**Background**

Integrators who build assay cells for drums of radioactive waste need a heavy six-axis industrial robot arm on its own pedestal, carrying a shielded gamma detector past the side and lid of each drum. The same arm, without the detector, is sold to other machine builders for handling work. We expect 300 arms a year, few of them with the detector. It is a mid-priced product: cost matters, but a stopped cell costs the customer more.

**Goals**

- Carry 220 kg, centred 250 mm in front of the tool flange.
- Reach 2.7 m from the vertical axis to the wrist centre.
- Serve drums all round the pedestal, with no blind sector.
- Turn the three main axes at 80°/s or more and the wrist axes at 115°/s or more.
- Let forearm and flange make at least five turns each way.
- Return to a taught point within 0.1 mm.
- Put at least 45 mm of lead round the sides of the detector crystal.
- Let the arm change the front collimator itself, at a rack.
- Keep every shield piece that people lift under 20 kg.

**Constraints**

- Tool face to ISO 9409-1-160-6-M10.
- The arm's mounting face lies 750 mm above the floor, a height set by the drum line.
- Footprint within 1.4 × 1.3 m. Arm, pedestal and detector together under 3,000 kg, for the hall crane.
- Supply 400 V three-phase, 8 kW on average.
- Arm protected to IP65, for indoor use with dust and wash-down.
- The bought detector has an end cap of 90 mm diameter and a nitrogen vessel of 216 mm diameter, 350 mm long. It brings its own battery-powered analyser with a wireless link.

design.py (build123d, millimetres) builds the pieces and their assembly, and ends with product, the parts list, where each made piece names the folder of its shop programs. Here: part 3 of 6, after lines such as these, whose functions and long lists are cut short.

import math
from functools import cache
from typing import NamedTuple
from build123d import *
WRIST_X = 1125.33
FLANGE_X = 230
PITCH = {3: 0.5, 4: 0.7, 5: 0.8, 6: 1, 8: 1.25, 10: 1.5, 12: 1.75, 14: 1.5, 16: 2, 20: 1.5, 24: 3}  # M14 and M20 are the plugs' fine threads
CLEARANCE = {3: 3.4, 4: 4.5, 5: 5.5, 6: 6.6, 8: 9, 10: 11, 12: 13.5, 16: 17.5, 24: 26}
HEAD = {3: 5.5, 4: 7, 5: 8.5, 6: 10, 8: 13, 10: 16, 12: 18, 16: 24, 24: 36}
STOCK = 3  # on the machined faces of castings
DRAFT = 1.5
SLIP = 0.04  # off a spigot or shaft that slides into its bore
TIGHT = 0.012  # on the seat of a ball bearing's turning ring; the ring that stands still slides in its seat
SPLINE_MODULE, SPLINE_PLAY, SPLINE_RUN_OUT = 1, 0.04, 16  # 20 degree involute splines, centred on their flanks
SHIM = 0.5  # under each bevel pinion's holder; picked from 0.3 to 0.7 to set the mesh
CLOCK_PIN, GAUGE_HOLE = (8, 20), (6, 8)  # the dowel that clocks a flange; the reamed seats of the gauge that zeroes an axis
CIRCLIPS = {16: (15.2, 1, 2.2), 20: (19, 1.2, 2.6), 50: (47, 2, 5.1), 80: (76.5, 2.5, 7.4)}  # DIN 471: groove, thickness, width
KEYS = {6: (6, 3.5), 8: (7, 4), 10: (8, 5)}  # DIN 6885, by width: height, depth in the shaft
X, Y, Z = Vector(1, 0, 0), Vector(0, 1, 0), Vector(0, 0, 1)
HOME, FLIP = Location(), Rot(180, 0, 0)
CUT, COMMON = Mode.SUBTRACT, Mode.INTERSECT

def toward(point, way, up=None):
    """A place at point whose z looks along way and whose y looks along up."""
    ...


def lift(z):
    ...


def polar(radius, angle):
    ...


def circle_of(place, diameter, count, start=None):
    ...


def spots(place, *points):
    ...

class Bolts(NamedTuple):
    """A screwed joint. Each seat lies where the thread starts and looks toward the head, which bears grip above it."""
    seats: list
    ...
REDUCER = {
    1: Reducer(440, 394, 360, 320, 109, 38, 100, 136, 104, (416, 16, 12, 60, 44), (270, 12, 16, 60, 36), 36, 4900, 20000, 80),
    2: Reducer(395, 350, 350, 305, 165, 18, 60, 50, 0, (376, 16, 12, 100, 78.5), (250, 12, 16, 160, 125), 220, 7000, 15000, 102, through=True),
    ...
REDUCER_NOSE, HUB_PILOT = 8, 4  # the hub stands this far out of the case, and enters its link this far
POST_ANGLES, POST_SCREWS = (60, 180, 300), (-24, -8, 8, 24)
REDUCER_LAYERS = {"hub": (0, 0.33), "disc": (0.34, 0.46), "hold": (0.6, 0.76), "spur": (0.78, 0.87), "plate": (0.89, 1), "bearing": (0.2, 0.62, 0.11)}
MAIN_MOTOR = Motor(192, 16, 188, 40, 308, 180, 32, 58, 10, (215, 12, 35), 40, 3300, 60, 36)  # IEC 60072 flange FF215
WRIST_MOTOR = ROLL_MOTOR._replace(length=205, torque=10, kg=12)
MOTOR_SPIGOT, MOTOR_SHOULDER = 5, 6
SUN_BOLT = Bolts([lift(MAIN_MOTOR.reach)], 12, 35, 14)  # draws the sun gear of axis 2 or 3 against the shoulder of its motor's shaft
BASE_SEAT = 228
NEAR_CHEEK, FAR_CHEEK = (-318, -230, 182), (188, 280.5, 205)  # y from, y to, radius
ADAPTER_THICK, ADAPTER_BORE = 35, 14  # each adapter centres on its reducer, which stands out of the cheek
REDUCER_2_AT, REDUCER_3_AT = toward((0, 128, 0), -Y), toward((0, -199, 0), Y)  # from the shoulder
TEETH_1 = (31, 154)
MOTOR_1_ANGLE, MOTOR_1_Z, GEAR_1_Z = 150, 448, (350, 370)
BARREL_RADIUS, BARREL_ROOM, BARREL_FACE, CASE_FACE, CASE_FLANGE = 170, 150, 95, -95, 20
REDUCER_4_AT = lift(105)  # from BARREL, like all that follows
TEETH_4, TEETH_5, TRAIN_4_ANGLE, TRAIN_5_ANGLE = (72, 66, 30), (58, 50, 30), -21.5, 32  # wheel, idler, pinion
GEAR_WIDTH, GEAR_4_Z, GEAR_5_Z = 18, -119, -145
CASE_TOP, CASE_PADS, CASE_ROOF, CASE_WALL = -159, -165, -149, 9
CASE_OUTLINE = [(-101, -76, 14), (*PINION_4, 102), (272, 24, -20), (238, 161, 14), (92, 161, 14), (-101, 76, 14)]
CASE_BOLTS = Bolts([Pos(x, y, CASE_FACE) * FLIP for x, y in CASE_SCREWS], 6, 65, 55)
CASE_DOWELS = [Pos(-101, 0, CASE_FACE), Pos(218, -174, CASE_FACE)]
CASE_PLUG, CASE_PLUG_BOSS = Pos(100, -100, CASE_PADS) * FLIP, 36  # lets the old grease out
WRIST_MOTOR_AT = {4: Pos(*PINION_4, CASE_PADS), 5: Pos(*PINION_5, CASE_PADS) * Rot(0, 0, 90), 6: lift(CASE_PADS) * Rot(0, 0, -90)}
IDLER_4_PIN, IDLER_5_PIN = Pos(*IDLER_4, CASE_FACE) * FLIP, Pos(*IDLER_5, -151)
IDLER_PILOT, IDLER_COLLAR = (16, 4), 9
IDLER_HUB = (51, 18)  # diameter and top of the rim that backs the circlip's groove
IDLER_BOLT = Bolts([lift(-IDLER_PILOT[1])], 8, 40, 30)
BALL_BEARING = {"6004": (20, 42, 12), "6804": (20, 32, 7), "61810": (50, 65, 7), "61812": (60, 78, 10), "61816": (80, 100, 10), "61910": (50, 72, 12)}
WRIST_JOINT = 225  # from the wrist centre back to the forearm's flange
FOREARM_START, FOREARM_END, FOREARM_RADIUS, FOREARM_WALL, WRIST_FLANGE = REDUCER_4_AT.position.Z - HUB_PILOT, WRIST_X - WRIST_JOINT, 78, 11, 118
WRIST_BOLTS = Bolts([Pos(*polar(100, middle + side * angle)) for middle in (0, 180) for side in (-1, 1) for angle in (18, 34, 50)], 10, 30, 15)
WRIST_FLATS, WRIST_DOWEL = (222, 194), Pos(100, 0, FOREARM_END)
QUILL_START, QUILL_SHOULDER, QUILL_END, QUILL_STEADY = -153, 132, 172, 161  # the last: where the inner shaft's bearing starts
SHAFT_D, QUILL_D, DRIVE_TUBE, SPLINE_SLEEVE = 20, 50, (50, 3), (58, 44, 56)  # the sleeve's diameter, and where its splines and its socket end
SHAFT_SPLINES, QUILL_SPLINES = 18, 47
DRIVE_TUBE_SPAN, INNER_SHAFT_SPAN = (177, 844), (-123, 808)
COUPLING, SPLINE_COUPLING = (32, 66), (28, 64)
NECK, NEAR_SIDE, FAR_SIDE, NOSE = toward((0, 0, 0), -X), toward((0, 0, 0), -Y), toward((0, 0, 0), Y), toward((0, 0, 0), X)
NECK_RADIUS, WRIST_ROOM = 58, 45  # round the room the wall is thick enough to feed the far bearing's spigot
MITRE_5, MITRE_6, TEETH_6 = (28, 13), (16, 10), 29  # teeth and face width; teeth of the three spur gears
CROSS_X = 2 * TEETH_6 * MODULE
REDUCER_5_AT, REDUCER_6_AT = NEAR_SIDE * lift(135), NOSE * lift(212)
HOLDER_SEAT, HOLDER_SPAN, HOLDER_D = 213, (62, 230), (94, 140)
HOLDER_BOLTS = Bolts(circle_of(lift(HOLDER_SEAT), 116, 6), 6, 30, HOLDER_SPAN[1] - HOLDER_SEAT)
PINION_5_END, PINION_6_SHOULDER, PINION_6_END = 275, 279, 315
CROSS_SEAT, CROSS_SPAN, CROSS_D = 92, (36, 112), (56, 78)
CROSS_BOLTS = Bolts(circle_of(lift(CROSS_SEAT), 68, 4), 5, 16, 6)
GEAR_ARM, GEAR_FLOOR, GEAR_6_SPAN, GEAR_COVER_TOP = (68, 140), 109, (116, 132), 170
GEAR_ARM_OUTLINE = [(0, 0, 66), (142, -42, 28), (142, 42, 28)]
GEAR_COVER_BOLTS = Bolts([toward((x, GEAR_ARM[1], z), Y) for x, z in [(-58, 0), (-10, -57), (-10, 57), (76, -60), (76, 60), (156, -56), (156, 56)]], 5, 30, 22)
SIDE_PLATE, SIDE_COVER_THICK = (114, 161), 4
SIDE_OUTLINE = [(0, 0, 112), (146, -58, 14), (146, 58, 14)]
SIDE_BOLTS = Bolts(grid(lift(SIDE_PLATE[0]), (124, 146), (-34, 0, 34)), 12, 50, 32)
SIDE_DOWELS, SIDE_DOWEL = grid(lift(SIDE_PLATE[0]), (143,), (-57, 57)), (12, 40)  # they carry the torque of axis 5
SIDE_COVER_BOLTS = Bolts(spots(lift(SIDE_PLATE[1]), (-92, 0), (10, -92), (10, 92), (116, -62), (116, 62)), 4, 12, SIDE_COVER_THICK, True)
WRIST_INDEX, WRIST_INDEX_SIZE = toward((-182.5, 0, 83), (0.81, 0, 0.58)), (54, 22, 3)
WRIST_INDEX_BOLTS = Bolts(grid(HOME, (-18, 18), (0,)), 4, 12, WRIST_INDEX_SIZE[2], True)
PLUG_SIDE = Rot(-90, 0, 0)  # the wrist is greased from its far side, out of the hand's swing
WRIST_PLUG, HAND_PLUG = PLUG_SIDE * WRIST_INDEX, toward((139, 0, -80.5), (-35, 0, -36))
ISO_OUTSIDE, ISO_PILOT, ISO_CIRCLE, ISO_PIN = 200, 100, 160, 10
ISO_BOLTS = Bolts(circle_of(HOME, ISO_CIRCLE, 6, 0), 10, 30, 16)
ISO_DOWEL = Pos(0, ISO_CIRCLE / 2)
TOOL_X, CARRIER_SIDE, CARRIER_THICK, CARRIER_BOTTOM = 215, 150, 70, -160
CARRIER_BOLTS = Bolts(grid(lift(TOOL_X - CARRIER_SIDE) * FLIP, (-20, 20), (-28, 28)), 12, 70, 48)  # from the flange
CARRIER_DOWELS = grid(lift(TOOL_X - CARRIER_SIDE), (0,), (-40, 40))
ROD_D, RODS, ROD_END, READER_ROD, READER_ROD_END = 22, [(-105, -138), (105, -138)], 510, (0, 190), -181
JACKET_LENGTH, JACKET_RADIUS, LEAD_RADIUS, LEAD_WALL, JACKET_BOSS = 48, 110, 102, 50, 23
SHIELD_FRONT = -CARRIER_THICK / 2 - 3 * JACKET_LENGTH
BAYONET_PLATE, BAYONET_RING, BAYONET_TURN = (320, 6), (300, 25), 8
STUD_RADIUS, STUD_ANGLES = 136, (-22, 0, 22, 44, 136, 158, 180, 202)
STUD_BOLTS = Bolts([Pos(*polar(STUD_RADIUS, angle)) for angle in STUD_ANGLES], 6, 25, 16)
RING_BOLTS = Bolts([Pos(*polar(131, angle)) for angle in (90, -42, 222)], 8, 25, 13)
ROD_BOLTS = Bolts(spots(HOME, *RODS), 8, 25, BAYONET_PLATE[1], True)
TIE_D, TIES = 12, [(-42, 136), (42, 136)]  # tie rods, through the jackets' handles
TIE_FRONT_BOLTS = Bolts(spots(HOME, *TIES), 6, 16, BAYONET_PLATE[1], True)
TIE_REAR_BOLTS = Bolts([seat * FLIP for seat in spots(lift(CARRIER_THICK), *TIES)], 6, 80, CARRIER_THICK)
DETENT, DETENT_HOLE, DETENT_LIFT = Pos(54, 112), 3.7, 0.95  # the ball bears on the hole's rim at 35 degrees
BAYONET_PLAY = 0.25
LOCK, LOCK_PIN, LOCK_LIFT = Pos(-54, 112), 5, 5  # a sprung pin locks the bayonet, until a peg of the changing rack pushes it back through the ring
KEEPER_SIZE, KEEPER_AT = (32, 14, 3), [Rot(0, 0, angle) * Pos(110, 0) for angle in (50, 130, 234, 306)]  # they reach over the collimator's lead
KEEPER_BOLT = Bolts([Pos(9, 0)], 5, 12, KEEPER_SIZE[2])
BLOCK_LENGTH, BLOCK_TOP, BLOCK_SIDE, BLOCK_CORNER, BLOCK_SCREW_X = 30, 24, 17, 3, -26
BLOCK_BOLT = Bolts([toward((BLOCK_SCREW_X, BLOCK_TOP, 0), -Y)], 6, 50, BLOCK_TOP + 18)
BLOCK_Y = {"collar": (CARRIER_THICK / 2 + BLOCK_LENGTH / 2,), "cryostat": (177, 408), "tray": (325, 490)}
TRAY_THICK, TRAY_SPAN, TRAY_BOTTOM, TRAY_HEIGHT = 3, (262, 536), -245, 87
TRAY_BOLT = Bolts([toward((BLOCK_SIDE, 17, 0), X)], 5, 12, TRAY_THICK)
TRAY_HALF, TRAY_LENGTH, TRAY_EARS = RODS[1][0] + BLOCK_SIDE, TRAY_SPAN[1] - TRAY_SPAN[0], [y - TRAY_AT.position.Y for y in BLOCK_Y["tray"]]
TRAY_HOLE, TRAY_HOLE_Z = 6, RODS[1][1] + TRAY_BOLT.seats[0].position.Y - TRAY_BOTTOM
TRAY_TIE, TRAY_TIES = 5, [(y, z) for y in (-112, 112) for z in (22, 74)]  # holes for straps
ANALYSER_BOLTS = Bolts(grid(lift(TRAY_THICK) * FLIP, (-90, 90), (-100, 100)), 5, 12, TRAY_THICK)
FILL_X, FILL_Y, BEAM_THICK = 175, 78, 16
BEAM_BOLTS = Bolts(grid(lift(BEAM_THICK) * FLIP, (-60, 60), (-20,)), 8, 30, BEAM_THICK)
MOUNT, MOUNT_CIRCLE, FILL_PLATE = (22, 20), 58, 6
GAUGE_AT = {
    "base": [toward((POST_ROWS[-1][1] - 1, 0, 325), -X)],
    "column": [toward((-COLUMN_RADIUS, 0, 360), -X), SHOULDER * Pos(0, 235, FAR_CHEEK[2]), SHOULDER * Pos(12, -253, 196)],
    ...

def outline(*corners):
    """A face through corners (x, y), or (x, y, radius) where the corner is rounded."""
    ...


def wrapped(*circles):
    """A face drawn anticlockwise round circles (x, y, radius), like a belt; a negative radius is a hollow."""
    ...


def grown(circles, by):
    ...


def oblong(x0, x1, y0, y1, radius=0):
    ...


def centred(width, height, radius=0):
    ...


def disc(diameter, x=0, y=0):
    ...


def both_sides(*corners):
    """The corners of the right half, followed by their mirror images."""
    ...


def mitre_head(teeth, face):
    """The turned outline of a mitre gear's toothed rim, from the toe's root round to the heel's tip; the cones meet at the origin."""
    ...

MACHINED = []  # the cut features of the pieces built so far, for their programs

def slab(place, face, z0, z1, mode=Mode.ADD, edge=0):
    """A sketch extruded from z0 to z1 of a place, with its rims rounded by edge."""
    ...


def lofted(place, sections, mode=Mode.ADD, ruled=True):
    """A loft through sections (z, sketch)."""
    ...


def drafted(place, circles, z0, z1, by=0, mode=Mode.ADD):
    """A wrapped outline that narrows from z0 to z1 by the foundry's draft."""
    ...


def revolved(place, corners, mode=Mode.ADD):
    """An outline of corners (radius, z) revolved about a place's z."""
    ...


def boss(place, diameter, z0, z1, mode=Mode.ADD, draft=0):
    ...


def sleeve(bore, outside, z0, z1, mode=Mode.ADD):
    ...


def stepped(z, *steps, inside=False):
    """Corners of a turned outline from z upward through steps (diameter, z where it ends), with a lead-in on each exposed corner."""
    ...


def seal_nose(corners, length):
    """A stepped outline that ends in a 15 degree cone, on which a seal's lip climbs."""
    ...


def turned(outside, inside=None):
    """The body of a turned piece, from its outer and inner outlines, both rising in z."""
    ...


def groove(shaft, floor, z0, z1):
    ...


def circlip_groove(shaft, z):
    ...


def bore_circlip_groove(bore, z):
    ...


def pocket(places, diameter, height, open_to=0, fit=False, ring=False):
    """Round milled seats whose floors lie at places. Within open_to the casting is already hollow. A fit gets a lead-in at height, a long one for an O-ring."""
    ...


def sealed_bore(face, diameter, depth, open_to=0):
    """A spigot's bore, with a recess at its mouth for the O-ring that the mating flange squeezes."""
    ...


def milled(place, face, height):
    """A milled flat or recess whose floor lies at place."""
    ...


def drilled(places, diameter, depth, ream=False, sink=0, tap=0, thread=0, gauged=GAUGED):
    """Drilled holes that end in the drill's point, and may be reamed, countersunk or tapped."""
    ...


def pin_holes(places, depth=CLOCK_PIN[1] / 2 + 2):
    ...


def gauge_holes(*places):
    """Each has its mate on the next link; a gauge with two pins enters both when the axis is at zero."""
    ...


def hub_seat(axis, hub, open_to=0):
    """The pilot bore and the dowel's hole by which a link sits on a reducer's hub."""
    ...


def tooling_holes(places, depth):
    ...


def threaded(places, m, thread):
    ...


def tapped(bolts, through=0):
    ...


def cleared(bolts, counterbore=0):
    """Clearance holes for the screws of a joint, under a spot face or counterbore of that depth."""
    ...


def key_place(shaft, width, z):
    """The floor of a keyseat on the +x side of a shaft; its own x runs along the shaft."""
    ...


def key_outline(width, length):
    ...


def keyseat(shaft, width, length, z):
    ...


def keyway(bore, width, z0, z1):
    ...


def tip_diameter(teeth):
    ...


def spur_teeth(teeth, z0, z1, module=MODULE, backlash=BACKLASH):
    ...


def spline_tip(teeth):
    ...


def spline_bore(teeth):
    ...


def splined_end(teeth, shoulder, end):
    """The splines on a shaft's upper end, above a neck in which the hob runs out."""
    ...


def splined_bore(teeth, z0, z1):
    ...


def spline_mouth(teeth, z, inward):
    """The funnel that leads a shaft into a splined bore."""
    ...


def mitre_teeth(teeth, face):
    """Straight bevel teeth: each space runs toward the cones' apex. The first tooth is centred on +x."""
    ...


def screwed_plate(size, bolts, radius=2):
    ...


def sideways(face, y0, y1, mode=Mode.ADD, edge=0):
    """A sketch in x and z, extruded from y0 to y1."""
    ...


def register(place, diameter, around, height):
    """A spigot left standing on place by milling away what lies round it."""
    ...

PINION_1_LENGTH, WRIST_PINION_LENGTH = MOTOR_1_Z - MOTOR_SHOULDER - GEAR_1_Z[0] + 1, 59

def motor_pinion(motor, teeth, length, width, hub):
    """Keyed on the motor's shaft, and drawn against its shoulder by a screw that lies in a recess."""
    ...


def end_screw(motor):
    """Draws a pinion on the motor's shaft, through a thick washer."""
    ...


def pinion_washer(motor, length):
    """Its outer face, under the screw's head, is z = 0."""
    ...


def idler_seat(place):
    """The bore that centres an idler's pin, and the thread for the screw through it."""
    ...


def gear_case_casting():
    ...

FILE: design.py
def make_gear_case():
    with BuildPart() as case:
        add(gear_case_casting())
        milled(lift(CASE_FACE), grown(CASE_OUTLINE, 15), STOCK)
        milled(lift(CASE_PADS) * FLIP, FLIP * grown(CASE_OUTLINE, 15), STOCK)
        for axis, place in WRIST_MOTOR_AT.items():
            sealed_bore(place * FLIP, WRIST_MOTOR.spigot, MOTOR_SPIGOT + 1)
            pocket(place * lift(19) * FLIP, 60 if axis == 6 else 68, 13)
            tapped(WRIST_MOTOR.bolts.at(place * FLIP), 16)
        pocket(lift(QUILL_START - 1), BALL_BEARING["61810"][1] + SLIP / 2, 7, 44, fit=True)  # the quill's rear bearing floats
        pocket(IDLER_5_PIN, 30, 3)
        idler_seat(IDLER_5_PIN)
        cleared(CASE_BOLTS, 16)
        threaded([CASE_PLUG], 20, 19)
        drilled(CASE_DOWELS, 8, 12, ream=True)
    return case.part


def make_wrist_pinion():
    return motor_pinion(WRIST_MOTOR, TEETH_4[2], WRIST_PINION_LENGTH, 46, 36)


def make_wrist_pinion_washer():
    return pinion_washer(WRIST_MOTOR, WRIST_PINION_LENGTH)


def keyed_wheel(teeth, width, bore, key, hub, hub_length):
    """Teeth from z = 0 to width, and a short hub above them that bears on a bearing's inner ring."""
    with BuildPart() as wheel:
        turned(stepped(0, (tip_diameter(teeth), width), (hub, width + hub_length)), stepped(0, (bore, width + hub_length), inside=True))
        keyway(bore, key, 0, width + hub_length)
        spur_teeth(teeth, 0, width)
    return wheel.part


def make_axis_4_wheel():
    return keyed_wheel(TEETH_4[0], GEAR_WIDTH, REDUCER[4].sun, 8, 90, CASE_FACE - GEAR_4_Z - GEAR_WIDTH)


def make_axis_5_wheel():
    return keyed_wheel(TEETH_5[0], GEAR_WIDTH, QUILL_D, 6, 58, 1)


def idler_gear(teeth, width):
    """Pressed on a ball bearing that lies from z = 0 to 12, between a shoulder and a circlip."""
    _, outside, wide = BALL_BEARING["6004"]
    z0, z1 = (wide - width) / 2, (wide + width) / 2
    with BuildPart() as idler:
        turned(stepped(z0, (tip_diameter(teeth), z1), IDLER_HUB), stepped(z0, (outside - 5, 0), (outside - TIGHT, IDLER_HUB[1]), inside=True))
        bore_circlip_groove(outside, wide)
        spur_teeth(teeth, z0, z1)
    return idler.part


def make_axis_4_idler():
    return idler_gear(TEETH_4[1], GEAR_WIDTH)


def make_axis_5_idler():
    return idler_gear(TEETH_5[1], GEAR_WIDTH)


def make_idler_pin():
    foot, top, head = 0.5 - IDLER_PILOT[1], IDLER_COLLAR + BALL_BEARING["6004"][2], IDLER_BOLT.grip - IDLER_PILOT[1]
    with BuildPart() as pin:
        turned(stepped(foot, (IDLER_PILOT[0] - SLIP, 0), (25, IDLER_COLLAR), (SHAFT_D, head)), [(CLEARANCE[IDLER_BOLT.m] / 2, z) for z in (foot, head)])
        circlip_groove(SHAFT_D, top)
    return pin.part


# ================================================================ forearm
FOREARM_TOOLING = circle_of(lift(FOREARM_START) * FLIP, 290, 4)
QUILL_BEARING_Z, QUILL_SEAL = REDUCER_4_AT.position.Z, (60, 72, 8)
WHEEL_5_KEY_Z = GEAR_5_Z + 8


def flange_flats(place, z0, z1):
    """The wrist's flange is flattened between its four groups of screws."""
    slab(place, Face(Wire.make_circle(WRIST_FLANGE + 40), [centred(*WRIST_FLATS).outer_wire()]), z0, z1, CUT)


def forearm_casting():
    bore = FOREARM_RADIUS - FOREARM_WALL
    flange, end = QUILL_BEARING_Z + REDUCER[4].hub_bolts.grip, FOREARM_END - WRIST_BOLTS.grip
    with BuildPart() as forearm:
        revolved(HOME, [(31, FOREARM_START), (160, FOREARM_START), (159, flange, 6), (FOREARM_RADIUS, flange, 12), (FOREARM_RADIUS, end, 12), (WRIST_FLANGE, end, 4),
                        (WRIST_FLANGE, FOREARM_END + STOCK), (bore, FOREARM_END + STOCK), (bore, 130, 15), (31, 130)])
        flange_flats(HOME, end - 20, FOREARM_END + 10)
    return forearm.part


def make_forearm():
    with BuildPart() as forearm:
        add(forearm_casting())
        hub_seat(4, REDUCER_4_AT, 60)
        sealed_bore(REDUCER_4_AT * FLIP, BALL_BEARING["61812"][1] + SLIP / 2, 10, 60)  # slides over the quill's bearing, and shuts it in against the hub
        pocket(lift(QUILL_BEARING_Z + 20) * FLIP, QUILL_SEAL[1], 10, 60, fit=True)
        pocket(lift(131) * FLIP, 66, 6, 60)
        pocket(lift(FOREARM_END), 2 * WRIST_FLANGE + 4, STOCK, 130)
        pocket(lift(FOREARM_END - 7), HOLDER_D[1], 7, 130, fit=True)
        for bolts in (REDUCER[4].hub_bolts.at(REDUCER_4_AT), WRIST_BOLTS.at(lift(FOREARM_END) * FLIP)):
            drilled([seat * FLIP for seat in bolts.seats], CLEARANCE[bolts.m], bolts.grip + 1)
        pin_holes([WRIST_DOWEL], WRIST_BOLTS.grip + 2)
        gauge_holes(*GAUGE_AT["forearm"])
        tooling_holes(FOREARM_TOOLING, 27)
    return forearm.part


def make_axis_5_quill():
    _, bore, wide = BALL_BEARING["6804"]
    with BuildPart() as quill:
        turned(seal_nose(stepped(QUILL_START, (QUILL_D + TIGHT, GEAR_5_Z + GEAR_WIDTH), (64, QUILL_BEARING_Z), (60 + TIGHT, QUILL_SHOULDER)), 6)
               + stepped(QUILL_SHOULDER, (60, QUILL_SHOULDER), (spline_tip(QUILL_SPLINES), QUILL_END))[4:],
               stepped(QUILL_START, (COUPLING[0] + 3, -85), (22, QUILL_STEADY - 2), (27, QUILL_STEADY), (bore - TIGHT, QUILL_END), inside=True))
        bore_circlip_groove(bore, QUILL_STEADY + wide)
        keyseat(QUILL_D, 6, 14, WHEEL_5_KEY_Z)
        splined_end(QUILL_SPLINES, QUILL_SHOULDER, QUILL_END)
    return quill.part


def make_axis_5_drive_tube():
    outside, wall = DRIVE_TUBE
    with BuildPart() as tube:
        sleeve(outside - 2 * wall, outside, *DRIVE_TUBE_SPAN)
    return tube.part


def make_spline_sleeve():
    """One is welded on each end of the drive tube, for the quill and for the bevel pinion."""
    outside, splines, length = SPLINE_SLEEVE
    with BuildPart() as hub:
        socket = stepped(0, (spline_bore(QUILL_SPLINES), splines), (DRIVE_TUBE[0] + 0.1, length), inside=True)
        turned(stepped(0, (outside, length)), spline_mouth(QUILL_SPLINES, 0, 1) + socket[2:])
        splined_bore(QUILL_SPLINES, 0, splines)
    return hub.part


INNER_KEY_Z = INNER_SHAFT_SPAN[0] + 16
COUPLING_LOCK, SPLINE_LOCK = toward((-COUPLING[0] / 2, 0, 16), -X), toward((-SPLINE_COUPLING[0] / 2, 0, SPLINE_RUN_OUT / 2), -X)


def make_axis_6_drive_shaft():
    """Ground bar, which slides through the bearing in the quill."""
    start, end = INNER_SHAFT_SPAN
    with BuildPart() as shaft:
        turned(seal_nose(stepped(start, (SHAFT_D - SLIP / 2, end - 40), (spline_tip(SHAFT_SPLINES), end)), 5))
        keyseat(SHAFT_D, 6, 25, INNER_KEY_Z)
        splined_end(SHAFT_SPLINES, end - 40, end)
    return shaft.part

def make_spline_coupling():
    outside, length = SPLINE_COUPLING
    with BuildPart() as coupling:
        turned(stepped(0, (outside, length)), spline_mouth(SHAFT_SPLINES, 0, 1) + spline_mouth(SHAFT_SPLINES, length, -1))
        splined_bore(SHAFT_SPLINES, 0, length)
        threaded([SPLINE_LOCK], 6, 8)
    return coupling.part


def make_shaft_coupling():
    outside, length = COUPLING
    with BuildPart() as coupling:
        turned(stepped(0, (outside, length)), stepped(0, (SHAFT_D + SLIP, length), inside=True))
        keyway(SHAFT_D, 6, 0, length)
        threaded([COUPLING_LOCK], 6, 8)
    return coupling.part


# ================================================================ wrist
def wrist_body_casting():
    seat = REDUCER_5_AT.position.Y + REDUCER[5].far
    with BuildPart() as body:
        revolved(NECK, [(0, 0), (NECK_RADIUS - 2, 0), (NECK_RADIUS, 165, 30), (WRIST_FLANGE, 209, 10), (WRIST_FLANGE, WRIST_JOINT + STOCK), (0, WRIST_JOINT + STOCK)])
        revolved(FAR_SIDE, [(0, seat - STOCK), (104, seat - STOCK), (104, -64, 22), (62, -30, 30), (61, GEAR_ARM[0] - 3, 8), (44, GEAR_ARM[0] - 3), (43, CROSS_SEAT + STOCK), (0, CROSS_SEAT + STOCK)])
        flange_flats(NECK, 170, WRIST_JOINT + 10)
        boss(WRIST_PLUG, 38, -18, STOCK, draft=8)
        slab(WRIST_INDEX, centred(WRIST_INDEX_SIZE[0] + 2, WRIST_INDEX_SIZE[1] + 2, 4), -12, 0)
        bore = HOLDER_D[0] / 2
        revolved(NECK, [(0, 0), (bore + 1, 0), (bore + 1, 140), (bore - STOCK, 146), (bore - STOCK, 240), (0, 240)], CUT)
        spigot = REDUCER[5].spigot / 2 - STOCK
        revolved(FAR_SIDE, [(0, -120), (spigot, -120), (spigot, -66, 6), (51, -46, 15), (WRIST_ROOM, -22, 30), (WRIST_ROOM, 50, 10),
                            (CROSS_D[0] / 2 - STOCK, 50), (CROSS_D[0] / 2 - STOCK, 120), (0, 120)], CUT)
    return body.part


def make_wrist_body():
    unit = REDUCER[5]
    with BuildPart() as body:
        add(wrist_body_casting())
        pocket(NECK * lift(WRIST_JOINT), 2 * WRIST_FLANGE + 4, STOCK, 84)
        sealed_bore(NECK * lift(WRIST_JOINT), HOLDER_D[1], WRIST_JOINT - HOLDER_SEAT, 84)
        sealed_bore(NECK * lift(HOLDER_SEAT), HOLDER_D[0], HOLDER_SEAT - 140, HOLDER_D[0] - 2 * STOCK)
        pocket(REDUCER_5_AT * lift(-unit.far), unit.flange + 4, STOCK, unit.spigot - 10)
        pocket(REDUCER_5_AT * lift(-unit.length - 1), unit.spigot, unit.length + 1 - unit.far, unit.spigot - 10, fit=True, ring=True)
        pocket(FAR_SIDE * lift(CROSS_SEAT), 92, STOCK, 46)
        register(FAR_SIDE * lift(GEAR_ARM[0] - 2), BALL_BEARING["61816"][0], 92, CROSS_SEAT - GEAR_ARM[0] + 2)
        pocket(FAR_SIDE * lift(48), CROSS_D[0], CROSS_SEAT - 48, CROSS_D[0] - 2 * STOCK, fit=True)
        tapped(WRIST_BOLTS.at(NECK * lift(WRIST_JOINT)))
        tapped(HOLDER_BOLTS.at(NECK))
        tapped(CROSS_BOLTS.at(FAR_SIDE))
        tapped(unit.case_bolts.at(REDUCER_5_AT))
        pocket(WRIST_PLUG, 36, STOCK + 1)
        threaded([WRIST_PLUG], 20, 16)
        drilled([PLUG_SIDE * Pos((WRIST_INDEX * Pos(0, 3)).position)], 6, 42)  # leads the grease past the pinions' holder to the bevels
        tapped(WRIST_INDEX_BOLTS.at(WRIST_INDEX))
        pin_holes([NOSE * lift(-WRIST_X) * WRIST_DOWEL * FLIP])
        gauge_holes(*GAUGE_AT["wrist"])
    return body.part


def make_wrist_index_plate():
    with BuildPart() as index:
        screwed_plate(WRIST_INDEX_SIZE, WRIST_INDEX_BOLTS, 4)
        slab(HOME, outline((-6, -12), (6, -12), (0, -4)), 0, WRIST_INDEX_SIZE[2], CUT)
    return index.part


def shim(bore, outside, bolts):
    with BuildPart() as ring:
        with BuildSketch():
            Circle(outside / 2 - 0.5)
            Circle(bore / 2 + 0.25, mode=CUT)
            with Locations(*[(seat.position.X, seat.position.Y) for seat in bolts.seats]):
                Circle(CLEARANCE[bolts.m] / 2, mode=CUT)
        extrude(amount=SHIM)
    return ring.part


def make_pinion_shim():
    return shim(*HOLDER_D, HOLDER_BOLTS)


def make_cross_shaft_shim():
    return shim(*CROSS_D, CROSS_BOLTS)


def make_pinion_holder():
    start, end = HOLDER_SPAN
    _, seat, wide = BALL_BEARING["61910"]
    with BuildPart() as holder:
        turned(stepped(start, (86, 192), (HOLDER_D[0] - SLIP, HOLDER_SEAT + SHIM), (HOLDER_D[1] - SLIP, end)),
               stepped(start, (seat, start + wide), (seat - 6, end - wide), (seat, end), inside=True))
        cleared(HOLDER_BOLTS)
    return holder.part


def mitre_blank(size, back, *steps):
    """The turned outline of a mitre gear: toe, face cone and rim to its back face, then the steps of its hub or shaft."""
    root, toe, heel = mitre_head(*size)
    return [toe, heel, (heel[0], back), *stepped(back, (2 * heel[0], back), *steps)[4:]], [toe, root]


def journals(shaft, start, end, wide):
    """Two bearing seats with a relief between them, and the groove of the circlip behind the second."""
    groove(shaft, shaft - 0.6, start + wide + 1, end - wide - 1)
    circlip_groove(shaft, end)


def make_axis_5_bevel_pinion():
    shoulder = HOLDER_SPAN[1] + 6
    outside, dish = mitre_blank(MITRE_5, 52, (57, HOLDER_SPAN[0]), (QUILL_D + TIGHT, shoulder), (spline_tip(QUILL_SPLINES), PINION_5_END))
    _, seat, wide = BALL_BEARING["6804"]
    with BuildPart() as pinion:
        turned(outside, dish + stepped(dish[-1][1], (seat, CROSS_SPAN[0] + wide), (25, PINION_5_END - wide), (seat, PINION_5_END), inside=True))
        journals(QUILL_D, *HOLDER_SPAN, BALL_BEARING["61910"][2])
        splined_end(QUILL_SPLINES, shoulder, PINION_5_END)
        mitre_teeth(*MITRE_5)
    return pinion.part


def mitre_shaft(*steps):
    outside, dish = mitre_blank(MITRE_6, 32, (23.5, CROSS_SPAN[0]), *steps)
    turned(outside, [*dish, (0, dish[-1][1]), (0, outside[-1][1])])
    mitre_teeth(*MITRE_6)


def make_axis_6_bevel_pinion():
    with BuildPart() as pinion:
        mitre_shaft((SHAFT_D + TIGHT, PINION_6_SHOULDER), (spline_tip(SHAFT_SPLINES), PINION_6_END))
        journals(SHAFT_D, CROSS_SPAN[0], PINION_5_END, BALL_BEARING["6804"][2])
        splined_end(SHAFT_SPLINES, PINION_6_SHOULDER, PINION_6_END)
    return pinion.part


CROSS_KEY, CROSS_KEY_Z = (6, 18), (CROSS_SPAN[1] + GEAR_6_SPAN[1]) / 2


def make_cross_shaft():
    with BuildPart() as shaft:
        mitre_shaft((SHAFT_D + TIGHT, GEAR_6_SPAN[1] + 4))
        groove(SHAFT_D, SHAFT_D - 0.6, CROSS_SPAN[0] + 13, CROSS_SPAN[1] - 13)
        circlip_groove(SHAFT_D, GEAR_6_SPAN[1])
        keyseat(SHAFT_D, *CROSS_KEY, CROSS_KEY_Z)
    return shaft.part


BEVEL_WHEEL = {5: (MITRE_5, 52, 66, 20, 18), 6: (MITRE_6, 32, 37, 16, 14)}  # teeth, back face, end of the hub, shaft, splines


def bevel_wheel(axis):
    size, back, end, shaft, splines = BEVEL_WHEEL[axis]
    outside, dish = mitre_blank(size, back, (2 * shaft, end))
    with BuildPart() as wheel:
        turned(outside, dish + stepped(dish[-1][1], (spline_bore(splines), end), inside=True))
        splined_bore(splines, dish[-1][1], end)
        mitre_teeth(*size)
    return wheel.part


def make_axis_5_bevel_wheel():
    return bevel_wheel(5)


def make_axis_6_bevel_wheel():
    return bevel_wheel(6)


def make_cross_shaft_holder():
    start, end = CROSS_SPAN
    _, seat, wide = BALL_BEARING["6004"]
    with BuildPart() as holder:
        turned(stepped(start, (CROSS_D[0] - SLIP, CROSS_SEAT + SHIM), (CROSS_D[1], CROSS_SEAT + CROSS_BOLTS.grip), (54, end)),
               stepped(start, (seat, start + wide), (seat - 5, end - wide), (seat, end), inside=True))
        cleared(CROSS_BOLTS)
    return holder.part


def make_wrist_spur_gear():
    return keyed_wheel(TEETH_6, GEAR_6_SPAN[1] - GEAR_6_SPAN[0], SHAFT_D, 6, 30, GEAR_6_SPAN[0] - CROSS_SPAN[1])


def make_wrist_idler():
    return idler_gear(TEETH_6, GEAR_6_SPAN[1] - GEAR_6_SPAN[0])


SECOND_CROSS, WRIST_IDLER_PIN = Pos(CROSS_X, 0, 0) * FAR_SIDE, Pos(CROSS_X / 2, 0, 0) * FAR_SIDE * lift(GEAR_FLOOR)


def tilting_housing_casting():
    seat = REDUCER_6_AT.position.X - REDUCER[6].far
    with BuildPart() as housing:
        revolved(NOSE, [(0, 120), (62, 120, 10), (97, 156, 8), (97, seat + STOCK), (0, seat + STOCK)])
        sideways(outline((113, -48, 8), (128, -71, 8), (159, -71, 12), (159, 71, 12), (128, 71, 8), (113, 48, 8)), -SIDE_PLATE[0] - STOCK, GEAR_ARM[0] + 20)
        revolved(SECOND_CROSS, [(0, -38), (35, -38, 22), (35, GEAR_ARM[0] + 5), (0, GEAR_ARM[0] + 5)])
        sideways(wrapped(*GEAR_ARM_OUTLINE), GEAR_ARM[0], GEAR_ARM[1] + STOCK)
        sideways(wrapped((0, 0, 49), (CROSS_X, 0, 45)), GEAR_FLOOR + 2, 160, CUT)
        boss(FAR_SIDE, 93, 50, 160, CUT)
        revolved(SECOND_CROSS, [(0, -30), (29, -30, 18), (29, 40), (CROSS_D[0] / 2 - STOCK, 46), (CROSS_D[0] / 2 - STOCK, 160), (0, 160)], CUT)
        spigot = REDUCER[6].spigot / 2 - STOCK
        revolved(NOSE, [(0, CROSS_X), (28, CROSS_X), (31, 156), (spigot, 156), (spigot, 200), (0, 200)], CUT)
    return housing.part


def make_tilting_housing():
    unit = REDUCER[6]
    with BuildPart() as housing:
        add(tilting_housing_casting())
        pocket(REDUCER_6_AT * lift(-unit.far), unit.flange + 4, STOCK, unit.spigot - 10)
        pocket(REDUCER_6_AT * lift(-unit.length - 1), unit.spigot, unit.length + 1 - unit.far, 56, fit=True, ring=True)
        milled(NEAR_SIDE * lift(-GEAR_ARM[1]) * FLIP, grown(GEAR_ARM_OUTLINE, 12), STOCK)
        pocket(SECOND_CROSS * lift(CROSS_SEAT), CROSS_D[1] + 2, GEAR_FLOOR + 2 - CROSS_SEAT, 46)
        pocket(SECOND_CROSS * lift(40), CROSS_D[0], CROSS_SEAT - 40, CROSS_D[0] - 2 * STOCK, fit=True)
        pocket(WRIST_IDLER_PIN, 30, 3)
        idler_seat(WRIST_IDLER_PIN)
        milled(NEAR_SIDE * lift(SIDE_PLATE[0]), oblong(100, 172, -84, 84), STOCK)
        pocket(NEAR_SIDE * lift(-90), BALL_BEARING["61816"][1] - TIGHT, 90 - GEAR_ARM[0], 93, fit=True)
        for bolts in (unit.case_bolts.at(REDUCER_6_AT), CROSS_BOLTS.at(SECOND_CROSS), GEAR_COVER_BOLTS, SIDE_BOLTS.at(NEAR_SIDE)):
            tapped(bolts)
        drilled([NEAR_SIDE * dowel for dowel in SIDE_DOWELS], SIDE_DOWEL[0], SIDE_DOWEL[1] / 2 + 2, ream=True)
        drilled([HAND_PLUG], 14 - PITCH[14], 30, tap=14, thread=13)
        gauge_holes(*GAUGE_AT["hand"])
    return housing.part


def side_plate_casting():
    inner, outer = SIDE_PLATE
    hub = -REDUCER_5_AT.position.Y
    with BuildPart() as plate:
        drafted(HOME, SIDE_OUTLINE, inner - STOCK, outer + STOCK, 1)
        revolved(HOME, [(0, 100), (107, 100), (106, hub - HUB_PILOT, 3), (0, hub - HUB_PILOT)], CUT)
    return plate.part


def make_wrist_side_plate():
    inner, outer = SIDE_PLATE
    hub = lift(-REDUCER_5_AT.position.Y)
    with BuildPart() as plate:
        add(side_plate_casting())
        milled(lift(outer), grown(SIDE_OUTLINE, 12), STOCK)
        milled(lift(inner) * FLIP, grown(SIDE_OUTLINE, 12), STOCK)
        hub_seat(5, hub)
        cleared(REDUCER[5].hub_bolts.at(hub), 12)
        cleared(SIDE_BOLTS, 15)
        drilled([dowel * lift(outer - inner) for dowel in SIDE_DOWELS], SIDE_DOWEL[0], outer - inner + 2, ream=True)
        gauge_holes(*GAUGE_AT["side plate"])
        tapped(SIDE_COVER_BOLTS)
    return plate.part


def make_wrist_side_cover():
    with BuildPart() as cover:
        extrude(grown(SIDE_OUTLINE, -1), SIDE_COVER_THICK, dir=Z)
        cleared(SIDE_COVER_BOLTS.at(lift(-SIDE_PLATE[1])))
    return cover.part


GEAR_COVER_AT = NEAR_SIDE * lift(-GEAR_ARM[1]) * FLIP
GEAR_COVER_PLUG = Pos(CROSS_X / 2, 0, GEAR_COVER_TOP - GEAR_ARM[1] - 2)


def gear_cover_casting():
    top = GEAR_COVER_TOP - GEAR_ARM[1]
    with BuildPart() as cover:
        lofted(HOME, [(z, grown(GEAR_ARM_OUTLINE, by)) for z, by in ((-STOCK, 0), (top - 8, -1), (top - 3, -4), (top, -10))])
        drafted(HOME, [(0, 0, 48), (CROSS_X, 0, 44)], -STOCK - 1, top - 14, mode=CUT)
    return cover.part


def make_wrist_gear_cover():
    with BuildPart() as cover:
        add(gear_cover_casting())
        milled(FLIP, grown(GEAR_ARM_OUTLINE, 12), STOCK)
        cleared(GEAR_COVER_BOLTS.at(GEAR_COVER_AT.inverse()), 9)
        pocket(GEAR_COVER_PLUG, 30, 3)
        threaded([GEAR_COVER_PLUG], 20, 16)
    return cover.part


def make_tool_flange():
    """ISO 9409-1-160-6-M10; its face is z = 0."""
    hub = REDUCER_6_AT.position.X - FLANGE_X
    with BuildPart() as flange:
        turned(stepped(hub - HUB_PILOT, (ISO_OUTSIDE, 0)), stepped(hub - HUB_PILOT, (REDUCER[6].hub, hub), (70, -8), (ISO_PILOT, 0), inside=True))
        cleared(REDUCER[6].hub_bolts.at(lift(hub)), 9)
        tapped(ISO_BOLTS, HUB_PILOT - hub)
        pin_holes([lift(hub) * REDUCER[6].hub_pin * FLIP])
        gauge_holes(*GAUGE_AT["flange"])
        drilled([ISO_DOWEL], ISO_PIN, 12, ream=True)
    return flange.part


# ================================================================ tool
def make_tool_adapter():
    """Mates with ISO 9409-1-160-6-M10."""
    with BuildPart() as adapter:
        turned(stepped(-6, (ISO_PILOT - SLIP, 0), (ISO_OUTSIDE, ISO_BOLTS.grip), (130, TOOL_X - CARRIER_SIDE)))
        cleared(ISO_BOLTS)
        cleared(CARRIER_BOLTS, 23)
        pin_holes(CARRIER_DOWELS, TOOL_X - CARRIER_SIDE + 8)
        drilled([ISO_DOWEL * FLIP], ISO_PIN, ISO_BOLTS.grip + 2, ream=True)
    return adapter.part


READER_LOCK = toward((0, 212, CARRIER_THICK / 2), Y)
BACK_SHIELD, CABLE_HOLE = 150, (-85, 112)


def axial(y):
    """A place on the detector's axis that looks forward; its x and y are the tool's x and z."""
    return toward((0, y, 0), -Y)


CARRIER_AT, BEAM_AT = axial(CARRIER_THICK / 2), lift(CARRIER_BOTTOM - BEAM_THICK)


def profiled(face, thickness):
    """A plate whose outline is milled."""
    MACHINED.append({"kind": "profile", "places": [HOME], "face": face, "height": thickness})
    extrude(face, thickness, dir=Z)


def make_tool_carrier():
    with BuildPart() as carrier:
        profiled(both_sides((122, CARRIER_BOTTOM, 20), (CARRIER_SIDE, -70, 100), (CARRIER_SIDE, 110, 80), (28, 184, 14), (20, 212, 16)), CARRIER_THICK)
        pocket(HOME, BACK_SHIELD + 2, CARRIER_THICK)
        drilled(spots(lift(CARRIER_THICK), *RODS, READER_ROD), ROD_D + 0.1, CARRIER_THICK + 2, ream=True)
        tapped(CARRIER_BOLTS.at(CARRIER_AT.inverse() * Pos(-TOOL_X, 0, 0) * NOSE))
        pin_holes([CARRIER_AT.inverse() * Pos(-TOOL_X, 0, 0) * NOSE * dowel * FLIP for dowel in CARRIER_DOWELS])
        tapped(BEAM_BOLTS.at(CARRIER_AT.inverse() * BEAM_AT))
        threaded([READER_LOCK], 6, 13)
        drilled([Pos(*CABLE_HOLE) * side for side in (lift(CARRIER_THICK), FLIP)], 18, CARRIER_THICK / 2 + 2, sink=22)
        cleared(TIE_REAR_BOLTS)
    return carrier.part


def make_guide_rod():
    with BuildPart() as rod:
        boss(HOME, ROD_D, SHIELD_FRONT - ROD_END, 0)
        threaded([HOME], ROD_BOLTS.m, ROD_BOLTS.thread)
        drilled([toward((0, -ROD_D / 2, SHIELD_FRONT - BLOCK_Y["collar"][0]), -Y)], 6.6, 2.5)  # takes the tip of the collar's set screw
    return rod.part


def make_tie_rod():
    rear = SHIELD_FRONT + CARRIER_THICK / 2
    with BuildPart() as rod:
        boss(HOME, TIE_D, rear, 0)
        threaded([HOME, lift(rear) * FLIP], TIE_FRONT_BOLTS.m, TIE_FRONT_BOLTS.thread)
    return rod.part


def make_reader_rod():
    with BuildPart() as rod:
        boss(HOME, ROD_D, 0, CARRIER_THICK / 2 - READER_ROD_END)
    return rod.part


def shield_jacket_casting():
    top = JACKET_LENGTH + STOCK
    with BuildPart() as jacket:
        boss(HOME, 2 * JACKET_RADIUS + 2, -STOCK, top, draft=DRAFT)
        drafted(HOME, [(58, 70, 10), (52, 146, 16), (-52, 146, 16), (-58, 70, 10)], -STOCK, JACKET_BOSS - 2)  # carrying handle
        for side in (-1, 1):
            x, y = RODS[side > 0]
            drafted(HOME, [(side * 23, TIES[0][1], 9), (*TIES[side > 0], 9)], JACKET_BOSS, -STOCK - 1, mode=CUT)
            boss(Pos(x, y), 40, -STOCK, top, draft=DRAFT)
            drafted(HOME, [(side * 40, -90, 6), (x, y, 8), (side * 98, -40, 6)][::side], -STOCK, 8)
            drafted(HOME, [(side * 62, -84, 5), (x, y, 5)], -STOCK, JACKET_BOSS - 2)
        for seat in RING_BOLTS.seats:
            boss(seat, 20, -STOCK, JACKET_BOSS + STOCK, draft=DRAFT)
        boss(HOME, 2 * (LEAD_RADIUS - STOCK) + 2, top + 1, -STOCK - 1, CUT, DRAFT)
    return jacket.part


def make_shield_jacket():
    with BuildPart() as jacket:
        add(shield_jacket_casting())
        milled(FLIP, oblong(-138, 138, -175, 172), STOCK)
        milled(lift(JACKET_LENGTH), oblong(-138, 138, -172, 124), STOCK)
        pocket(HOME, 2 * LEAD_RADIUS, JACKET_LENGTH, 2 * LEAD_RADIUS - 10, fit=True)
        pocket([seat * lift(JACKET_BOSS) for seat in RING_BOLTS.seats], 26, STOCK)
        drilled(spots(lift(JACKET_LENGTH), *RODS), ROD_D + 0.1, JACKET_LENGTH + 2, ream=True)
        tapped(RING_BOLTS.at(lift(JACKET_BOSS)), JACKET_BOSS)
        threaded([DETENT * FLIP], 8, JACKET_BOSS + 2)
        drilled([LOCK * FLIP], LOCK_PIN + 0.5, JACKET_BOSS)
    return jacket.part


def bayonet_plate_outline():
    with BuildSketch() as plate:
        Circle(BAYONET_PLATE[0] / 2)
        with Locations(*RODS):
            Circle(20)
        Circle(LEAD_RADIUS - LEAD_WALL, mode=CUT)
        for angle in STUD_ANGLES:  # keyholes
            locked, free = polar(STUD_RADIUS, angle), polar(STUD_RADIUS, angle + BAYONET_TURN)
            add(wrapped((*locked, 5 + BAYONET_PLAY), (*free, 5.8)), mode=CUT)
            with Locations(free):
                Circle(9, mode=CUT)
    return plate.face()


def make_bayonet_plate():
    thick = BAYONET_PLATE[1]
    with BuildPart() as plate:
        extrude(bayonet_plate_outline(), thick, dir=Z)
        cleared(ROD_BOLTS)
        cleared(TIE_FRONT_BOLTS)
        drilled([DETENT * lift(thick)], DETENT_HOLE, thick + 1)
        threaded([LOCK * lift(thick)], 12, thick + 4)
    return plate.part


def make_bayonet_ring():
    diameter, thick = BAYONET_RING
    with BuildPart() as ring:
        profiled(disc(diameter), thick)
        pocket(HOME, 2 * JACKET_RADIUS + 4, thick)
        cleared(RING_BOLTS, thick - RING_BOLTS.grip)
        cleared(STUD_BOLTS, thick - STUD_BOLTS.grip)
        drilled([DETENT * lift(thick), LOCK * lift(thick)], CLEARANCE[8], thick + 1)
        for place in KEEPER_AT:
            tapped(KEEPER_BOLT.at(place * lift(thick)))
    return ring.part


def make_lead_keeper():
    with BuildPart() as keeper:
        screwed_plate(KEEPER_SIZE, KEEPER_BOLT, 5)
    return keeper.part


def make_bayonet_stud():
    neck = -JACKET_BOSS - BAYONET_PLATE[1] - BAYONET_PLAY
    with BuildPart() as stud:
        turned(stepped(neck - 4, (16, -JACKET_BOSS), (22, 0)))
        groove(16, 10, neck, -JACKET_BOSS)
        threaded([HOME], STUD_BOLTS.m, STUD_BOLTS.thread)
    return stud.part


BLOCK_LOCK = toward((0, -18, 0), -Y)


def make_rod_block():
    with BuildPart() as block:
        extrude(oblong(BLOCK_SCREW_X - 10, BLOCK_SIDE, -18, BLOCK_TOP, BLOCK_CORNER), BLOCK_LENGTH / 2, both=True)
        drilled([lift(BLOCK_LENGTH / 2)], ROD_D + 0.1, BLOCK_LENGTH + 2, ream=True)
        cleared(BLOCK_BOLT)
        tapped(TRAY_BOLT)
        threaded([BLOCK_LOCK], 6, 9)
    return block.part


FILL_POINTS = spots(HOME, (-FILL_X, FILL_Y), (FILL_X, FILL_Y))


def make_coupling_beam():
    with BuildPart() as beam:
        profiled(wrapped((70, 21, 14), (FILL_X, FILL_Y, 44), (108, 82, -20), (-108, 82, -20), (-FILL_X, FILL_Y, 44), (-70, 21, 14)), BEAM_THICK)
        pocket(FILL_POINTS, 26, BEAM_THICK)
        cleared(BEAM_BOLTS)
        threaded([seat for point in FILL_POINTS for seat in circle_of(point * lift(BEAM_THICK), MOUNT_CIRCLE, 5)], 6, 14)
    return beam.part


MOUNT_BOLTS = Bolts(circle_of(HOME, MOUNT_CIRCLE, 5), 6, 12, FILL_PLATE, True)


def make_coupling_plate():
    with BuildPart() as plate:
        extrude(wrapped(*[(seat.position.X, seat.position.Y, 12) for seat in MOUNT_BOLTS.seats]), FILL_PLATE, dir=Z)
        cleared(MOUNT_BOLTS)
        drilled([lift(FILL_PLATE)], 21, FILL_PLATE + 1)
    return plate.part


def tray_edge():
    """The upper edge of the tray's side, with its two ears, as corners in y and z."""
    ears = [corner for y in TRAY_EARS for corner in ((y - 30, TRAY_HEIGHT, 8), (y - 13, TRAY_HOLE_Z + 9, 8), (y + 13, TRAY_HOLE_Z + 9, 8), (y + 30, TRAY_HEIGHT, 8))]
    return [(-TRAY_LENGTH / 2, TRAY_HEIGHT, 3), *ears, (TRAY_LENGTH / 2, TRAY_HEIGHT, 3)]


def make_analyser_tray():
    half, end, thick = TRAY_HALF, TRAY_LENGTH / 2, TRAY_THICK
    with BuildPart() as tray:
        sideways(both_sides((half + thick, 0, 2.5 * thick), (half + thick, 150), (half, 150), (half, thick, 1.5 * thick)), -end, end)
        slab(NOSE, outline((end, -1), (-end, -1), *tray_edge()), -200, 200, COMMON)
        for y in TRAY_EARS:
            slab(NOSE, disc(TRAY_HOLE, y, TRAY_HOLE_Z), -200, 200, CUT)
        for tie in TRAY_TIES:
            slab(NOSE, disc(TRAY_TIE, *tie), -200, 200, CUT)
        cleared(ANALYSER_BOLTS)
    return tray.part


# ================================================================ bought: reducers
CHEEK_WALL = {2: FAR_CHEEK[1] - REDUCER_2_AT.position.Y - REDUCER[2].far, 3: REDUCER_3_AT.position.Y - NEAR_CHEEK[0] - REDUCER[3].far}
O_RING_CORD, O_RING_GROOVE = 3, (2.5, 4)  # the groove's depth and width
O_RING_Z = {axis: -unit.far - (CHEEK_WALL[axis] + 7 if axis in CHEEK_WALL else 5) for axis, unit in REDUCER.items()}  # at the shoulder it lies in the adapter
WHEEL_4_KEY_Z = GEAR_4_Z + 12
BEVEL_AT = {5: NEAR_SIDE, 6: Pos(CROSS_X, 0, 0) * NOSE}


def layer(unit, name):
    return sorted(-round(unit.length * share) for share in REDUCER_LAYERS[name])


def main_bearings(unit):
    """Half the section's height, the width, and where each of the two main bearings starts."""
    *starts, width = (round(unit.length * share) for share in REDUCER_LAYERS["bearing"])
    return round((unit.spigot - unit.hub) / 5), width, [-start - width for start in starts]


def crankshafts(unit, start=0):
    """The places of the three crankshafts, or of the posts between them, and their diameter."""
    return circle_of(HOME, (unit.hub + unit.sun) / 2, 3, start), round((unit.hub - unit.sun) / 5)


def post_outlines(unit, room=0):
    """The posts between the crankshafts, which widen where the hub's screws pass through them."""
    posts, d = crankshafts(unit, POST_ANGLES[0])
    if not unit.through:
        return [post * disc(d + 2 * room) for post in posts]
    wings = [(*polar(unit.hub_screws[0] / 2, angle), 14 + room) for angle in POST_SCREWS]
    return [Rot(0, 0, angle) * wrapped((posts[0].position.length, 0, d / 2 + room), *wings) for angle in POST_ANGLES]


def dish(axis):
    """Where a bevel wheel's bore starts, from the apex of its cones."""
    return mitre_head(*BEVEL_WHEEL[axis][0])[0][1]


def make_reducer_case(axis):
    unit, bolts = REDUCER[axis], REDUCER[axis].case_bolts
    half, width, starts = main_bearings(unit)
    head = bolts.grip - CHEEK_WALL.get(axis, 0)
    with BuildPart() as case:
        plate = [] if axis in CHEEK_WALL else [(unit.sun + 0.1, layer(unit, "plate")[1])]  # at the shoulder the motor carries the sun gear
        revolved(HOME, stepped(-unit.length, (unit.spigot - SLIP, -unit.far), (unit.flange, -unit.near), (unit.front, -REDUCER_NOSE))
                 + stepped(-unit.length, *plate, (unit.hub + 0.2, -REDUCER_NOSE), inside=True)[::-1])
        for start in starts:
            sleeve(unit.hub, unit.hub + 2 * half, start, start + width, CUT)
        depth, wide = O_RING_GROOVE
        sleeve(unit.spigot - 2 * depth, unit.spigot + 1, O_RING_Z[axis] - wide / 2, O_RING_Z[axis] + wide / 2, CUT)
        clear, sunk = CLEARANCE[bolts.m] / 2, HEAD[bolts.m] / 2 + 1
        if unit.through:
            hole = FLIP * Solid.make_cylinder(bolts.m / 2, bolts.thread)
        else:
            hole = Solid.revolve(Plane.XZ * outline((0, 0), (clear, 0), (clear, head), (sunk, head), (sunk, unit.far - unit.near), (0, unit.far - unit.near)), 360, Axis.Z)
        add([seat * hole for seat in bolts.seats], mode=CUT)
    return case.part


def make_reducer_carrier(axis):
    """The output hub and its holding flange, with three crankshafts between them and their spur gears behind the flange."""
    unit, bolts = REDUCER[axis], REDUCER[axis].hub_bolts
    half, width, starts = main_bearings(unit)
    shafts, d = crankshafts(unit)
    with BuildPart() as carrier:
        sleeve(unit.hollow, unit.hub - SLIP, *layer(unit, "hub"))
        sleeve(unit.sun + 10 if axis in CHEEK_WALL else unit.hollow, unit.hub - SLIP, *layer(unit, "hold"))
        for shaft, post in zip(shafts, post_outlines(unit)):
            slab(HOME, post, layer(unit, "hold")[1], layer(unit, "hub")[0])
            boss(shaft, d, layer(unit, "spur")[1], layer(unit, "hub")[0])
            boss(shaft, (unit.hub - unit.sun) / 2 - 6.5, *layer(unit, "spur"))
        for start in starts:
            sleeve(unit.hub - 2 * half, unit.hub, start, start + width, CUT)
        hole = Solid.make_cylinder(CLEARANCE[bolts.m] / 2, bolts.grip) if unit.through else FLIP * Solid.make_cylinder(bolts.m / 2, bolts.thread)
        add([seat * hole for seat in bolts.seats], mode=CUT)
        slab(unit.hub_pin, key_outline(CLOCK_PIN[0] + SLIP / 2, CLOCK_PIN[0] + 1), -CLOCK_PIN[1] / 2 - 1, 0, CUT)  # a radial slot, so that the pilot alone centres
    return carrier.part


def make_reducer_disc(axis):
    unit = REDUCER[axis]
    shafts, d = crankshafts(unit)
    back, front = layer(unit, "disc")
    with BuildPart() as lobed:
        with BuildSketch():
            Circle(unit.hub / 2 - 0.5)
            Circle(unit.sun / 2, mode=CUT)
            with Locations(*shafts):
                Circle(d / 2, mode=CUT)
            add(post_outlines(unit, 2), mode=CUT)
        extrude(amount=front - back)
    return lobed.part


def make_reducer_bearing(axis, part):
    unit = REDUCER[axis]
    half, width, _ = main_bearings(unit)
    return bearing_part(unit.hub - 2 * half, unit.hub + 2 * half, width, part)

def make_reducer_input(axis):
    """The sun gear, with the centre gear, sleeve or shaft that the reducer's maker finishes to order."""
    unit = REDUCER[axis]
    plate, front = layer(unit, "plate")[1] + 0.1, layer(unit, "hold")[0] - 0.1
    with BuildPart() as sun:
        sleeve(unit.hollow, unit.sun + 6, plate, front)
        if axis == 1:
            top, bottom = (BASE_SEAT - z for z in GEAR_1_Z)
            sleeve(unit.hollow, unit.sun, bottom, plate)
            sleeve(unit.hollow, tip_diameter(TEETH_1[1]), bottom, top)
            spur_teeth(TEETH_1[1], bottom, top)
        elif axis in CHEEK_WALL:
            motor = -unit.far - CHEEK_WALL[axis] - ADAPTER_THICK
            end = motor + MAIN_MOTOR.reach + SUN_BOLT.grip
            boss(HOME, unit.sun, motor + MOTOR_SHOULDER, end)
            boss(HOME, CLEARANCE[SUN_BOLT.m], motor, end, CUT)
            boss(HOME, MAIN_MOTOR.shaft + SLIP, motor, motor + MAIN_MOTOR.reach + 1, CUT)
            keyway(MAIN_MOTOR.shaft, MAIN_MOTOR.key, motor, motor + MAIN_MOTOR.reach + 1)
        elif axis == 4:
            barrel = -REDUCER_4_AT.position.Z
            sleeve(unit.hollow, unit.sun + TIGHT, barrel + GEAR_4_Z - 6, plate)
            sleeve(unit.hollow, unit.sun + 6, barrel + CASE_FACE + 10, barrel + CASE_FACE + 17)
            keyseat(unit.sun, 8, 20, barrel + WHEEL_4_KEY_Z)
            circlip_groove(unit.sun, barrel + GEAR_4_Z - CIRCLIPS[unit.sun][1] - 0.1)
        else:
            _, _, end, bore, splines = BEVEL_WHEEL[axis]
            apex = -(BEVEL_AT[axis].position - {5: REDUCER_5_AT, 6: REDUCER_6_AT}[axis].position).length
            boss(HOME, unit.sun, apex + end, plate)
            boss(HOME, bore - SLIP, apex + dish(axis) - 3, apex + end)
            spur_teeth(splines, apex + dish(axis) - 3, apex + end, SPLINE_MODULE, SPLINE_PLAY)
            circlip_groove(bore, apex + dish(axis) - CIRCLIPS[bore][1] - 0.1)
    return sun.part


# ================================================================ bought: motors
MOTOR_WALL, MOTOR_BEARING = 8, (15, 16)  # the bearing's section and width
MOTOR_FRONT = {"seal": -3, "bearing": -26, "stator": -34}  # from the flange
MOTOR_REAR = {"encoder": (8, 44), "brake": (48, 88), "bearing": 88, "stator": 112}  # from the rear end


def motor_bearings(motor):
    return MOTOR_FRONT["bearing"], MOTOR_REAR["bearing"] - motor.length


def motor_seal(motor):
    return motor.shaft + 8, motor.shaft + 20, 7


def air_gap(motor):
    return round(0.6 * (motor.width - 2 * MOTOR_WALL))


def make_motor_housing(motor):
    half, room, journal = motor.width / 2, motor.width - 2 * MOTOR_WALL, motor.shaft + 8
    front, rear = motor_bearings(motor)
    with BuildPart() as housing:
        with BuildSketch():
            Rectangle(motor.width, motor.width)
            with GridLocations(motor.width, motor.width, 2, 2):
                Circle(motor.notch, mode=CUT)
        extrude(amount=-motor.length)
        slab(HOME, centred(motor.flange, motor.flange, 10), -motor.plate, 0)
        boss(HOME, motor.spigot - SLIP, 0, MOTOR_SPIGOT)
        for side, d in ((1, 25), (-1, 19)):  # M23 and M17 angled sockets
            slab(motor.socket(side), oblong(-d / 2 - 1, d / 2 + 1, -d / 2, 22, 5), -48, -22, edge=2)
            boss(motor.socket(side), d - 2, -24, 0)
        boss(HOME, room, rear + MOTOR_BEARING[1], front, CUT)
        boss(HOME, room, MOTOR_WALL - motor.length, rear, CUT)
        boss(HOME, journal + 2 * MOTOR_BEARING[0], rear, front + MOTOR_BEARING[1], CUT)
        boss(HOME, journal + MOTOR_BEARING[0], front, front + MOTOR_BEARING[1] + 2, CUT)
        boss(HOME, journal + 0.5, front, MOTOR_SPIGOT, CUT)
        boss(HOME, motor_seal(motor)[1], MOTOR_FRONT["seal"], MOTOR_SPIGOT, CUT)
        add([seat * FLIP * Solid.make_cylinder(CLEARANCE[motor.bolts.m] / 2, motor.plate) for seat in motor.bolts.seats], mode=CUT)
    return housing.part


def make_motor_stator(motor):
    with BuildPart() as stator:
        sleeve(air_gap(motor) + 1.4, motor.width - 2 * MOTOR_WALL, MOTOR_REAR["stator"] - motor.length, MOTOR_FRONT["stator"])
    return stator.part


def make_motor_rotor(motor):
    bolts, key = end_screw(motor), motor.reach - MOTOR_SHOULDER - 8
    with BuildPart() as rotor:
        revolved(HOME, [(0, 20 - motor.length), *stepped(20 - motor.length, (10, MOTOR_REAR["brake"][0] - motor.length), (motor.shaft + 8, MOTOR_REAR["stator"] - motor.length),
                        (air_gap(motor), MOTOR_FRONT["stator"]), (motor.shaft + 8, MOTOR_SHOULDER), (motor.shaft, motor.reach)), (0, motor.reach)])
        slab(key_place(motor.shaft, motor.key, (motor.reach + MOTOR_SHOULDER) / 2), key_outline(motor.key, key), 0, KEYS[motor.key][0])
        boss(bolts.seats[0], bolts.m, -bolts.thread, 0, CUT)
    return rotor.part


def make_motor_bearing(motor, part):
    return bearing_part(motor.shaft + 8, motor.shaft + 8 + 2 * MOTOR_BEARING[0], MOTOR_BEARING[1], part)


def make_motor_brake(motor):
    with BuildPart() as brake:
        sleeve(motor.shaft + 20, motor.width - 3 * MOTOR_WALL, *(z - motor.length for z in MOTOR_REAR["brake"]))
        sleeve(motor.shaft + 8.5, motor.shaft + 22, MOTOR_REAR["brake"][0] - motor.length + 4, MOTOR_REAR["brake"][0] - motor.length + 20)
    return brake.part
